To: drive hardware team
Subject: kick-off, E1.S data-centre SSD

Our server customers want flash that a technician can change from the front aisle, with the server running and without tools. We will build an E1.S NVMe enterprise SSD of the 9.5 mm class, with 1.92 TB usable on a PCIe 4.0 x4 link (16 GT/s). Plan for 200,000 a year.

The server fixes these, in mm:
- Envelope (SFF-TA-1006): 118.75 ±0.55 × 33.75 ±0.25 × 9.5 ±0.35. The bay guides the drive on the outer 5 of both broad faces, so no fastener may stand proud.
- Card edge (SFF-TA-1002, 1C): 18.5 wide, 1.57 ±0.13 thick, out 7.5 ±0.25, centre 12.415 ±0.35 from the reference side, lower face 3.96 ±0.15 above the underside. Mating takes 31 N.
- Latch: the customer bolts his own to a tab 2.2 ±0.15 thick, flush with the underside. It has two 2.7 holes, 26.5 apart and 108 from the body's connector end, recessed 4.7 × 1.2 from below. The full-height body ends 111.55 to 112.65 from the card edge's tip.
- Two status lights, 11.79 from the reference side, seen from the latch end.
- Electrical ground contact on the outside, over the last 12 at the latch end.

Our targets:
- At most 15 W from the 12 V supply.
- No chip above 100 °C at full load, with drives in a row 12.5 mm apart and air at 35 °C arriving at 3 m/s.
- At most 80 g.
- A 100 N thumb press on either broad face leaves no dent.
- The case contains the link's radio noise well enough for the server to pass its emissions test.
- Case, cooling parts and fasteners cost at most $4 a drive, tooling included. Electronics are budgeted separately.

Processes and suppliers are open.

The designer's answer:

**What the slot leaves inside**

The card edge sets the board's height: underside at 3.96 mm, top at 5.53 mm. That leaves 3.96 mm below and 3.97 mm above. A floor and roof of 1.5 mm each leave about 2.46 mm a side, so parts on the board, away from the heat lands, may stand 2.1 mm high and clear the metal by 0.36 mm.

Four 512 GB flash chips give 2,048 GB, which is 1,920 GB for the user and 6% spare. All four on one face would take another 18 mm of board length, so I put two on each face. The controller and its DRAM sit on top, near the tongue.

The loads are 31 N along the tongue, 100 N from a thumb, and the steady push of whatever carries heat from the chips to the case.

**A cover between full-height sides**

Two half-height shells would put the seam along the sides, and the width would depend on how well the halves line up. Instead, the base is a channel with full-height sides, and the cover lies between them with about 0.14 mm a side. One casting then sets the width.

Cover sides running down past the board would leave only about 28.4 mm between them. I stop them 0.27 mm above the board, which can then be 30.5 mm wide. Only the cover's end walls go lower. They stop 0.35 mm above the base's sills, so the cover seats on the board and nowhere else. Lips on the base stand behind the end walls and lap them by 1 mm.

**Aluminium, and cast**

A plastic case fails on heat. Through 1.5 mm at 0.2 W/mK, over the controller's 256 mm², 5 W would need 5 × 0.0015 / (0.2 × 0.000256) = 146 K. Zinc casts well, but the two halves hold about 15 cm³, or 100 g in zinc. In aluminium they come to about 40 g.

The cost aim rules out milling two halves from bar. An extruded channel would still need its tab, bosses and lips milled. Both halves are therefore die cast in A380, with 1° of draft outside, 2° between the halves and 4° in pockets. The cover's openings for the tongue and the lights run out to its free edge, so the die needs no slides. Only the board seats are faced and the screw and latch holes drilled. A conductive conversion coat all over gives the ground contact without masking.

**Keeping the card edge in place**

Screws alone would locate the board poorly. An M1.6 screw in a 1.9 mm board hole and a 1.8 mm base hole allows 0.15 + 0.10 = 0.25 mm, most of the 0.35 mm allowed at the tongue. Two cast pins do it better, one in a round hole by the tongue and one in a slot at the far end. A pin is 1.89 mm across where it enters its 2.0 mm hole, so the play is 0.06 mm.

If the clamps slipped, the pin by the tongue would take the whole 31 N. With a lever of 1.19 mm to mid-board, that is 31 × 1.19 / 0.67 mm³ = 55 MPa, against a yield of about 160 MPa. The push then runs through the base to the tab, where it is slight.

**Getting 13 W out**

The controller takes 5 W, the DRAM 0.8 W and the flash 4 × 1.2 W. The other 2.4 W of the 13 W is mostly in the power circuits. Soft ceramic-filled silicone pads carry the heat to raised lands on both halves. Over the controller, 1.05 mm of pad at 5 W/mK costs 5 × 0.00105 / (5 × 0.000256) = 4 K.

Pads start at 1.5 mm and are squeezed by 0.45 mm, or 30%. Pad (0.15), chip (0.1), land (0.1) and bow (0.06) can together take 0.41 mm of that. A 1 mm pad at 30% gives only 0.30 mm and could lose contact. One size, 19.5 × 27 mm, covers either a flash pair or the controller with its DRAM, so one cutting die serves three places. A smaller pad, 7 × 21 mm, presses on the board under the regulators.

Air at 3 m/s over a pitch of 12.5 mm brings 1.27 l/s to each drive and warms by about 9 K. The two broad faces offer 0.0071 m². At an estimated 76 W/m²K the case runs 13 / (76 × 0.0071) = 24 K above the air.

**Six screws against the pads**

At 0.15 MPa a flash pair pushes back with 432 mm² × 0.15 = 65 N. With screws only at the ends, 94 mm apart, that force would bow the cover by about 0.5 mm, as much as the whole squeeze. A middle pair at x = −3 cuts this to about 0.05 mm (Pa²b²/3EIL, with I about 30 mm⁴).

The screws enter from below and leave the cover's face unbroken. Their heads sit 0.6 mm under the sliding face. They reach 2.37 mm, 1.5 diameters, into blind holes and form their own thread, which saves tapping.

**Closing the seam to radio noise**

The link's 8 GHz fundamental has a wavelength of 37 mm, and the screws are 44 and 50 mm apart. Between them, twenty pairs of posts meet on bare ground rails along the board's edges, at most 8.3 mm apart. They also carry a thumb's push through the board into the other half.

**Bought parts**

Controller, DRAM, flash and the six M1.6 × 6 screws are bought. The board is FR4 in a low-loss grade with twelve copper layers, made by a circuit shop. It is routed, with a 20° bevel on the tongue.

**Order of assembly**

1. Solder the chips to both faces of the board.
2. Stick one large pad and the regulator pad to the base, and two large pads to the cover.
3. Lower the board onto the pins.
4. Lower the cover between the sides and over the lips.
5. Hold it shut, turn the drive over and drive six screws, the middle pair first.

**Check against the brief**

- **Envelope:** met at nominal; the castings' width is to be measured. It is 118.75 mm long and 9.5 mm high. Draft makes it 33.91 mm wide at the foot and 33.59 mm at the top, so only 0.09 mm is spare at either limit. That is the price of full-height sides; if the founder can't hold it, their draft must shrink.
- **Nothing proud:** met, heads 0.6 mm below the face.
- **Card edge:** met at nominal, with 0.07 mm of play at the tip of the 0.35 mm allowed; casting and board tolerances have yet to be added.
- **Tab and latch holes:** met, with 2.7 mm holes 26.5 mm apart, 108 mm from the connector end, recessed 4.7 × 1.2 mm in a 2.2 mm tab. The body ends 112.3 mm from the tip, of 112.65 mm at most.
- **Lights:** a 3 mm window stands at 11.79 mm; how well both lights show is to be tested.
- **Ground contact:** met by the coat; resistance to be tested.
- **Tool-free swap:** met. The drive pulls straight out once the customer's latch is free. Swapping it live rests on the circuit and is to be tested.
- **Capacity:** met, 1.92 TB. Link speed is to be tested.
- **Power:** 13 W by budget; to be tested.
- **Chip temperature:** to be tested. I estimate 80 °C at the controller, but about 100 °C if the flow between drives stays laminar. The broad faces would then need grooves to stir the air, or the controller less power. A lone drive in open air would shed only part of its heat and slow itself down.
- **Mass:** 72 g by estimate; to be weighed.
- **Thumb press:** to be tested. A strip of roof or floor as wide as its 29 mm span sees 100 × 29 / 4 / (29 × 1.5² / 6) = 67 MPa, well under yield.
- **Radio noise:** to be tested. The tongue's notch stays almost 20 mm wide, the end seams run 25 mm between screws, and pad pressure may open the posts beside the controller by 0.04 to 0.07 mm. Both ends need conductive gaskets, and those posts a spring contact; neither is in the model yet.
- **Cost:** not costed; quotes, with the dies spread over 200,000 a year, must be summed against the $4 before release. Slide-free castings, one main pad size and self-formed threads serve it.

Two more margins are thin: 0.04 mm of pad squeeze at the worst stack, and the 0.35 mm sill gap against an estimated stack of 0.33 mm. If the suppliers' tolerances add up to more, the lands must rise or the end walls shorten. On the circuit side, which is laid out separately, the reserve that saves cached data after a power cut is to be tested. The pin data of the memory and power chips must be checked before ordering.

design.py (build123d, millimetres) builds the pieces and their assembly, and ends with product, the parts list, where each made piece names the folder of its shop programs. Its other words: bodies: what moves as one, the first standing still; joins: how the copies of a body hold; order: each copy with the way it comes from, and how far; show: about six seconds of the product at work; part_of: the larger machine; yearly: how many are made in a year; spec: the ratings, loads, sizes and flows of such a product; tools: tool points with their payload.

FILE: design.py
"""E1.S 9.5 mm NVMe data-centre SSD. The origin lies under the middle of the case; the tongue points to +x."""
from itertools import pairwise
from math import radians, tan

from build123d import *


# Case and latch tab, to SFF-TA-1006; its reference side faces +y
CASE_L, CASE_W, CASE_H = 104.8, 33.75, 9.5  # its latch end stays clear of the standard's latch zone
TAB_L, TAB_T = 6.45, 2.2
TAB_HOLES = [(CASE_L / 2 - 108, CASE_W / 2 - y) for y in (3.55, 30.05)]
TAB_HOLE_D = 2.7
TAB_BORE_D, TAB_BORE_DEPTH = 4.7, 1.2  # counterbores in the underside
LED_X, LED_Y = CASE_L / 2 - 103, CASE_W / 2 - 11.79
WINDOW_W, WINDOW_TOP = 3, 7  # both LEDs shine through it

# Die castings; the cover lies between the sides of the base. Their conductive coat makes the ground zones
WALL, CORNER_R, EDGE = 1, 0.5, 0.25  # the dies part at EDGE from each broad face
FLOOR, POCKET_R, ROOT_R = 1.5, 2, 0.6
DRAFT, SEAM_DRAFT, CORE_DRAFT = 1, 2, 4  # outside, between the halves, in pockets
SIDE_LEAN = (CASE_H - EDGE) * tan(radians(DRAFT))
FOOT_W = CASE_W + SIDE_LEAN  # the drafted sides are CASE_W apart at half height
SEAM, SILL_GAP = 0.15, 0.35  # the cover seats on the board, clear of the base's sides and sills
CHANNEL_W = FOOT_W - 2 * (WALL + SIDE_LEAN)
COVER_L, COVER_W = CASE_L - 0.2, CHANNEL_W - 2 * SEAM
SILL_L, SKIRT_H = 2, 3.7
LIP_X, LIP_T = 50.35, 1.3  # lips behind the sills pilot the cover's ends and lap their seams
NOTCH_W, NOTCH_TOP = 19.5, 5.9

# Board, with the 1C card edge of SFF-TA-1002
BOARD_T, BOARD_Z = 1.57, 3.96
BOARD_TOP = BOARD_Z + BOARD_T
BOARD_L, BOARD_W, BOARD_R, BOARD_HOLE_D = 101, 30.5, 0.5, 1.9
TONGUE_W, TONGUE_Y, TONGUE_TIP = 18.5, CASE_W / 2 - 12.415, CASE_L / 2 + 7.5
BEVEL_L, BEVEL_ANGLE = 1.1, 20

# Two cast pins set the card edge in the case: one in a hole by the tongue, one in a slot
PINS = [(x, -6.5) for x in (48.3, -48.3)]
PIN_D, PIN_LEAD, PIN_FOOT, PIN_HOLE_D, PIN_SLOT_L = 1.9, 0.3, (4.6, 3), 2, 2.4

# Six thread-forming M1.6 screws from below clamp the board between the bosses, at 0.15 N m
SCREW_X, BOSS_Y = (-47, -3, 47), 12.6
SCREWS = [(x, y) for x in SCREW_X for y in (-BOSS_Y, BOSS_Y)]
SCREW_D, SCREW_PITCH, SCREW_L, HEAD_D, HEAD_H = 1.6, 0.35, 6, 3.2, 1.3
CLEAR_D, HEAD_BORE_D, HEAD_BORE_DEPTH = 1.8, 3.6, 1.9
PILOT_D, PILOT_DEPTH, PILOT_MOUTH_D = 1.45, 2.9, 1.85
BASE_BOSS_W, COVER_BOSS_W, SEAT_D, SEAT_H = 5.4, 4.6, 4, 0.4

# Between the screws, posts of both halves meet on the board's bare ground rails and close the shield
RAIL_Y, POST_W, POST_SEAT_D, POST_GAPS = 14.5, 1.5, 1, 6
POSTS = [(a + (b - a) * k / POST_GAPS, y) for a, b in pairwise(SCREW_X) for k in range(1, POST_GAPS)
         for y in (-RAIL_Y, RAIL_Y)]

# Chips as (x, y, face of the board)
CHIP_H, BALL_H, FLASH_X, REGULATOR_X = 1.2, 0.3, 10.5, -13.6
CONTROLLER_SIZE, CONTROLLER_AT = (16, 16), (34, TONGUE_Y, "top")
DRAM_SIZE, DRAM_AT = (13, 7.5), (CONTROLLER_AT[0], -9.7, "top")
FLASH_SIZE, FLASH_AT = (18, 12), [(FLASH_X, y, face) for face in ("top", "bottom") for y in (-7.1, 7.1)]

# Each pad lies on a raised land. The regulators' pad presses the board under their thermal vias
PAD_T, PAD_R, PAD_SQUEEZE, LAND_RIM = 1.5, 1, 0.45, 0.5
PAD_SIZE, PAD_AT = (19.5, 27), [(FLASH_X, 0, "bottom"), (FLASH_X, 0, "top"), (CONTROLLER_AT[0], 0, "top")]
REGULATOR_PAD_SIZE, REGULATOR_PAD_AT = (7, 21), (REGULATOR_X, 0, "bottom")
PAD_GAP = PAD_T - PAD_SQUEEZE

FROM_EDGE, STANDING = (Align.CENTER, Align.MIN), (Align.CENTER, Align.CENTER, Align.MIN)


def level(z):
    return Plane.XY.offset(z)


def boss_pattern(places, width, reach):
    """Bosses that run outward into the wall at y = reach."""
    with BuildSketch() as bosses:
        for x, y in places:
            with Locations(Location((x, y), 90 if y > 0 else -90)):
                Circle(width / 2)
                Rectangle(reach - abs(y), width, align=(Align.MIN, Align.CENTER))
    return bosses.sketch


def seat_pattern():
    with BuildSketch() as seats:
        with Locations(SCREWS):
            Circle(SEAT_D / 2)
        with Locations(POSTS):
            Circle(POST_SEAT_D / 2)
    return seats.sketch


def heat_land(size, place, top):
    with BuildPart() as land:
        with BuildSketch(level(FLOOR)):
            with Locations(place[:2]):
                RectangleRounded(size[0] + 2 * LAND_RIM, size[1] + 2 * LAND_RIM, PAD_R)
        extrude(amount=top - FLOOR, taper=CORE_DRAFT)
    return land.part


def locating_pin(height):
    with BuildPart() as pin:
        Cone(PIN_D / 2, PIN_D / 2 - height * tan(radians(DRAFT)), height, align=STANDING)
        chamfer(pin.edges().sort_by(Axis.Z)[-1], PIN_LEAD)
    return pin.part


def make_base():
    with BuildPart() as base:
        # Block and latch tab
        with BuildSketch(level(EDGE)):
            RectangleRounded(CASE_L, FOOT_W, CORNER_R)
        extrude(amount=CASE_H - EDGE, taper=DRAFT)
        with BuildSketch(level(EDGE)) as plan:
            with Locations((-TAB_L / 2, 0)):
                RectangleRounded(CASE_L + TAB_L, FOOT_W, CORNER_R)
        extrude(amount=TAB_T - EDGE, taper=DRAFT)
        extrude(plan.sketch, amount=-EDGE, taper=45)
        fillet(base.edges().group_by(Axis.Z)[-1], EDGE)
        # Channel for the cover, and the floor between its two sills
        with BuildSketch(Plane.YZ):
            with Locations((0, CASE_H)):
                Trapezoid(CHANNEL_W, CASE_H - TAB_T, 90 - SEAM_DRAFT, rotation=180, align=FROM_EDGE)
        extrude(amount=CASE_L / 2, both=True, mode=Mode.SUBTRACT)
        sill_w = CHANNEL_W - 2 * (CASE_H - TAB_T) * tan(radians(SEAM_DRAFT))
        with BuildSketch(level(TAB_T)):
            Rectangle(CASE_L - 2 * SILL_L, sill_w)
        extrude(amount=FLOOR - TAB_T, taper=SEAM_DRAFT, mode=Mode.SUBTRACT)
        # Bosses, posts and the pins' feet; the feet and the corner bosses run into the lips
        shelf, corner_w = BOARD_Z - SEAT_H, (CHANNEL_W + BASE_BOSS_W) / 2 - BOSS_Y
        with BuildSketch(level(FLOOR)):
            with GridLocations(LIP_X + SCREW_X[-1], CHANNEL_W - corner_w, 2, 2):
                Rectangle(LIP_X - SCREW_X[-1], corner_w)
            with Locations(PINS):
                RectangleRounded(*PIN_FOOT, ROOT_R)
            add(boss_pattern(SCREWS, BASE_BOSS_W, CHANNEL_W / 2))
            add(boss_pattern(POSTS, POST_W, CHANNEL_W / 2))
        extrude(amount=shelf - FLOOR, taper=CORE_DRAFT)
        # Lips
        with BuildSketch(level(FLOOR)):
            with Locations((-LIP_X, 0), (LIP_X, 0)):
                Rectangle(LIP_T, CHANNEL_W)
        extrude(amount=shelf - FLOOR, taper=CORE_DRAFT)
        # Heat lands; the high one shares the floor's fillet
        add(heat_land(REGULATOR_PAD_SIZE, REGULATOR_PAD_AT, BOARD_Z - PAD_GAP))
        fillet(base.faces().filter_by(Plane.XY).sort_by_distance((0, 0, FLOOR))[0].edges(), ROOT_R)
        add(heat_land(PAD_SIZE, PAD_AT[0], BOARD_Z - CHIP_H - PAD_GAP))
        # Gap in the lip for the green LED
        with BuildSketch(Plane.YZ.offset(-LIP_X)):
            with Locations((LED_Y, TAB_T)):
                Trapezoid(WINDOW_W, BOARD_Z - TAB_T, 90 + CORE_DRAFT, align=FROM_EDGE)
        extrude(amount=LIP_T, both=True, mode=Mode.SUBTRACT)
        # Seats for the board's ground pads and rails, and the locating pins
        with BuildSketch(level(shelf)):
            add(seat_pattern())
        extrude(amount=SEAT_H)
        with Locations([(x, y, shelf) for x, y in PINS]):
            add(locating_pin(SEAT_H + BOARD_T))
        # Cored counterbores and drilled holes
        for places, hole, bore, depth in ((SCREWS, CLEAR_D, HEAD_BORE_D, HEAD_BORE_DEPTH),
                                          (TAB_HOLES, TAB_HOLE_D, TAB_BORE_D, TAB_BORE_DEPTH)):
            with Locations(places):
                Hole(hole / 2)
                Cone(bore / 2 + depth * tan(radians(CORE_DRAFT)), bore / 2, depth, align=STANDING, mode=Mode.SUBTRACT)
    return base.part


def make_cover():
    """Drawn open side up, its show face at z = 0."""
    height, seat = CASE_H - TAB_T - SILL_GAP, CASE_H - BOARD_TOP
    rim = WALL + (height - EDGE) * tan(radians(SEAM_DRAFT))
    with BuildPart() as cover:
        # Shell
        with BuildSketch(level(EDGE)) as plan:
            RectangleRounded(COVER_L, COVER_W, CORNER_R)
        extrude(amount=height - EDGE, taper=SEAM_DRAFT)
        extrude(plan.sketch, amount=-EDGE, taper=45)
        with BuildSketch(level(height)):
            RectangleRounded(COVER_L - 2 * rim, COVER_W - 2 * rim, POCKET_R)
        extrude(amount=FLOOR - height, taper=CORE_DRAFT, mode=Mode.SUBTRACT)
        fillet(cover.faces().filter_by(Plane.XY).sort_by(Axis.Z)[1].edges(), ROOT_R)
        # The long sides stop short of the board
        with BuildSketch(Plane.XZ):
            with Locations((0, height)):
                Trapezoid(COVER_L - 2 * rim, height - SKIRT_H, 90 - CORE_DRAFT, rotation=180, align=FROM_EDGE)
        extrude(amount=COVER_W / 2, both=True, mode=Mode.SUBTRACT)
        # Notch for the tongue, window for the LEDs
        for end, y, width, top in ((1, TONGUE_Y, NOTCH_W, NOTCH_TOP), (-1, LED_Y, WINDOW_W, WINDOW_TOP)):
            with BuildSketch(Plane.YZ):
                with Locations((-y, CASE_H - top)):
                    Trapezoid(width, top, 90 + SEAM_DRAFT, align=FROM_EDGE)
            extrude(amount=end * CASE_L / 2, mode=Mode.SUBTRACT)
        # Heat lands
        with BuildSketch(level(FLOOR)):
            with Locations([(x, y) for x, y, face in PAD_AT if face == "top"]):
                Rectangle(PAD_SIZE[0] + 2 * LAND_RIM, COVER_W - WALL)
        extrude(amount=seat - CHIP_H - PAD_GAP - FLOOR, taper=CORE_DRAFT)
        # Bosses and posts, and their seats for the board's ground pads and rails
        with BuildSketch(level(FLOOR)):
            add(boss_pattern(SCREWS, COVER_BOSS_W, (COVER_W - WALL) / 2))
            add(boss_pattern(POSTS, POST_W, (COVER_W - WALL) / 2))
        extrude(amount=SKIRT_H - FLOOR, taper=CORE_DRAFT)
        with BuildSketch(level(SKIRT_H)):
            add(seat_pattern())
        extrude(amount=seat - SKIRT_H)
        # Blind pilot holes, in which the screws form their thread
        with Locations([(x, y, seat) for x, y in SCREWS]):
            CounterSinkHole(PILOT_D / 2, PILOT_MOUTH_D / 2, PILOT_DEPTH, counter_sink_angle=90)
    return cover.part


def board_outline():
    with BuildSketch() as outline:
        Rectangle(BOARD_L, BOARD_W)
        with Locations((TONGUE_TIP / 2, TONGUE_Y)):
            Rectangle(TONGUE_TIP, TONGUE_W)
        fillet(outline.vertices(), BOARD_R)
    return outline.sketch


def make_board():
    with BuildPart() as board:
        extrude(board_outline(), amount=BOARD_T)
        with Locations(SCREWS):
            Hole(BOARD_HOLE_D / 2)
        with BuildSketch():
            with Locations(PINS[0]):
                Circle(PIN_HOLE_D / 2)
            with Locations(PINS[1]):
                SlotOverall(PIN_SLOT_L, PIN_HOLE_D)
        extrude(amount=BOARD_T, mode=Mode.SUBTRACT)
        # Lead-in on both faces of the tongue
        for z, side in ((0, -1), (BOARD_T, 1)):
            bevel = Plane((TONGUE_TIP - BEVEL_L, 0, z), z_dir=(tan(radians(BEVEL_ANGLE)), 0, side))
            split(bisect_by=bevel, keep=Keep.BOTTOM)
    return board.part


def gap_filler(length, width):
    with BuildPart() as pad:
        with BuildSketch():
            RectangleRounded(length, width, PAD_R)
        extrude(amount=PAD_T)
    return pad.part


def make_pad():
    return gap_filler(*PAD_SIZE)


def make_regulator_pad():
    return gap_filler(*REGULATOR_PAD_SIZE)


def ball_grid(length, width):
    """A moulded package on its field of solder balls."""
    with BuildPart() as chip:
        with BuildSketch():
            Rectangle(length - 1, width - 1)
        extrude(amount=BALL_H)
        with BuildSketch(level(BALL_H)):
            Rectangle(length, width)
        extrude(amount=CHIP_H - BALL_H)
    return chip.part


def make_controller():
    return ball_grid(*CONTROLLER_SIZE)


def make_dram():
    return ball_grid(*DRAM_SIZE)


def make_flash():
    return ball_grid(*FLASH_SIZE)


def make_screw():
    """Pan head with a cross recess, to ISO 7045."""
    with BuildPart() as screw:
        with BuildSketch():
            Circle(HEAD_D / 2)
        extrude(amount=HEAD_H)
        fillet(screw.edges().sort_by(Axis.Z)[-1], 0.7)
        with BuildSketch():
            Circle(SCREW_D / 2)
        extrude(amount=-SCREW_L)
        with BuildSketch(level(HEAD_H)):
            Rectangle(1.6, 0.4)
            Rectangle(0.4, 1.6)
        extrude(amount=-0.8, mode=Mode.SUBTRACT)
    return screw.part


def on_board(x, y, face, lift=0):
    return Location((x, y, BOARD_TOP + lift)) if face == "top" else Location((x, y, BOARD_Z - lift), (180, 0, 0))


if __name__ == "__main__":
    pad, flash, screw = make_pad(), make_flash(), make_screw()
    assembly = Compound(children=[
        Location((0, 0, 0)) * make_base(),  # Base-1
        Location((0, 0, CASE_H), (180, 0, 0)) * make_cover(),  # Cover-1
        Location((0, 0, BOARD_Z)) * make_board(),  # Board-1
        on_board(*CONTROLLER_AT) * make_controller(),  # Controller-1
        on_board(*DRAM_AT) * make_dram(),  # DRAM-1
        *[on_board(*place) * flash for place in FLASH_AT],  # Flash
        *[on_board(*place, CHIP_H - PAD_SQUEEZE) * pad for place in PAD_AT],  # Thermal pad
        on_board(*REGULATOR_PAD_AT, -PAD_SQUEEZE) * make_regulator_pad(),  # Regulator pad-1
        *[Location((x, y, HEAD_BORE_DEPTH), (180, 0, 0)) * screw for x, y in SCREWS],  # Screw
    ])

TOP_CHIPS = ["Controller-1", "DRAM-1", "Flash-1", "Flash-2"]
BOTTOM_CHIPS = ["Flash-3", "Flash-4"]
BASE_PADS, COVER_PADS = ["Thermal pad-1", "Regulator pad-1"], ["Thermal pad-2", "Thermal pad-3"]
GAP_FILLER = {"material": "silicone", "finish": "#b9a5dc rubber"}
UP, DOWN = [0, 0, 1], [0, 0, -1]

product = {
    "name": "E1.S 9.5 mm NVMe data-centre SSD, 1.92 TB",
    "yearly": 200000,
    "pieces": {
        "Base": {"folder": "base", "material": "aluminium A380", "finish": "aluminium"},
        "Cover": {"folder": "cover", "material": "aluminium A380", "finish": "aluminium"},
        # Low-loss laminate with twelve layers of copper, 2.9 g/cm3 in all
        "Board": {"folder": "board", "material": "FR4", "finish": "green plastic"},
        # Soft ceramic-filled gap filler with one adhesive face, 5 W/mK, 3.1 g/cm3, 0.15 MPa as squeezed
        "Thermal pad": {"folder": "thermal_pad", **GAP_FILLER},
        "Regulator pad": {"folder": "regulator_pad", **GAP_FILLER},
        "Controller": {"bought": "NVMe controller chip, BGA 16 x 16, 5 W", "finish": "black plastic", "grams": 0.9},
        "DRAM": {"bought": "DDR4 chip 16 Gb x16, BGA 7.5 x 13, 0.8 W", "finish": "black plastic", "grams": 0.3},
        "Flash": {"bought": "TLC NAND flash chip 512 GB, BGA 12 x 18, 1.2 W", "finish": "black plastic", "grams": 0.6},
        "Screw": {"bought": f"thread-forming pan head screw M{SCREW_D}x{SCREW_L}, trilobular, case-hardened",
                  "finish": "zinc steel", "material": "steel", "threads": [
                      {"male": True, "d": SCREW_D, "pitch": -SCREW_PITCH, "from": [0, 0, 0], "to": [0, 0, -SCREW_L]}]},
    },
    "bodies": {"drive": []},
    "joins": [*[[chip, "Board-1", "solder"] for chip in TOP_CHIPS + BOTTOM_CHIPS],
              *[[pad, "Base-1", "glue"] for pad in BASE_PADS], *[[pad, "Cover-1", "glue"] for pad in COVER_PADS]],
    "order": [
        {"group": "card", "steps": [{"put": ["Board-1"]},
                                    {"put": BOTTOM_CHIPS, "from": DOWN, "travel": 10},
                                    {"put": TOP_CHIPS, "from": UP, "travel": 10}]},
        {"group": "lid", "steps": [{"put": ["Cover-1"]}, {"put": COVER_PADS, "from": DOWN, "travel": 15}]},
        {"put": ["Base-1"]},
        {"put": BASE_PADS, "from": UP, "travel": 15},
        {"put": ["@card"], "from": UP, "travel": 15},
        {"put": ["@lid"], "from": UP, "travel": 15},
        {"put": [f"Screw-{n + 1}" for n in range(len(SCREWS))], "from": DOWN, "travel": 15},
    ],
    "show": [{"light": True, "seconds": 2}, {"light": False, "seconds": 1}, {"light": True, "seconds": 3}],
    "part_of": "1U server",
    "spec": {
        "size": [TONGUE_TIP + CASE_L / 2 + TAB_L, CASE_W, CASE_H], "grams": 72, "volts": 12, "watts": 13,
        # Air arrives at 3 m/s ahead of a row of drives 12.5 apart, and passes outside the closed case,
        # at 12.5 m/s in the gaps of 3 between neighbours. With less air the controller throttles
        "air": {"in": [-1, 0, 0], "watts": 13, "rise": 10, "inlet": 35, "m_s": 3},
        "mates": [["Base-1", "E1.S"]],
        "loads": [{"on": "Board-1", "newtons": 31, "way": [-1, 0, 0],  # the socket's mating force
                   "at": [TONGUE_TIP, TONGUE_Y, BOARD_Z + BOARD_T / 2]}],
        # Grip and release are on the server's own latch, which bolts to the tab
        "swap": {"pull": [-1, 0, 0], "grip": "Base-1", "tools": False},
    },
}
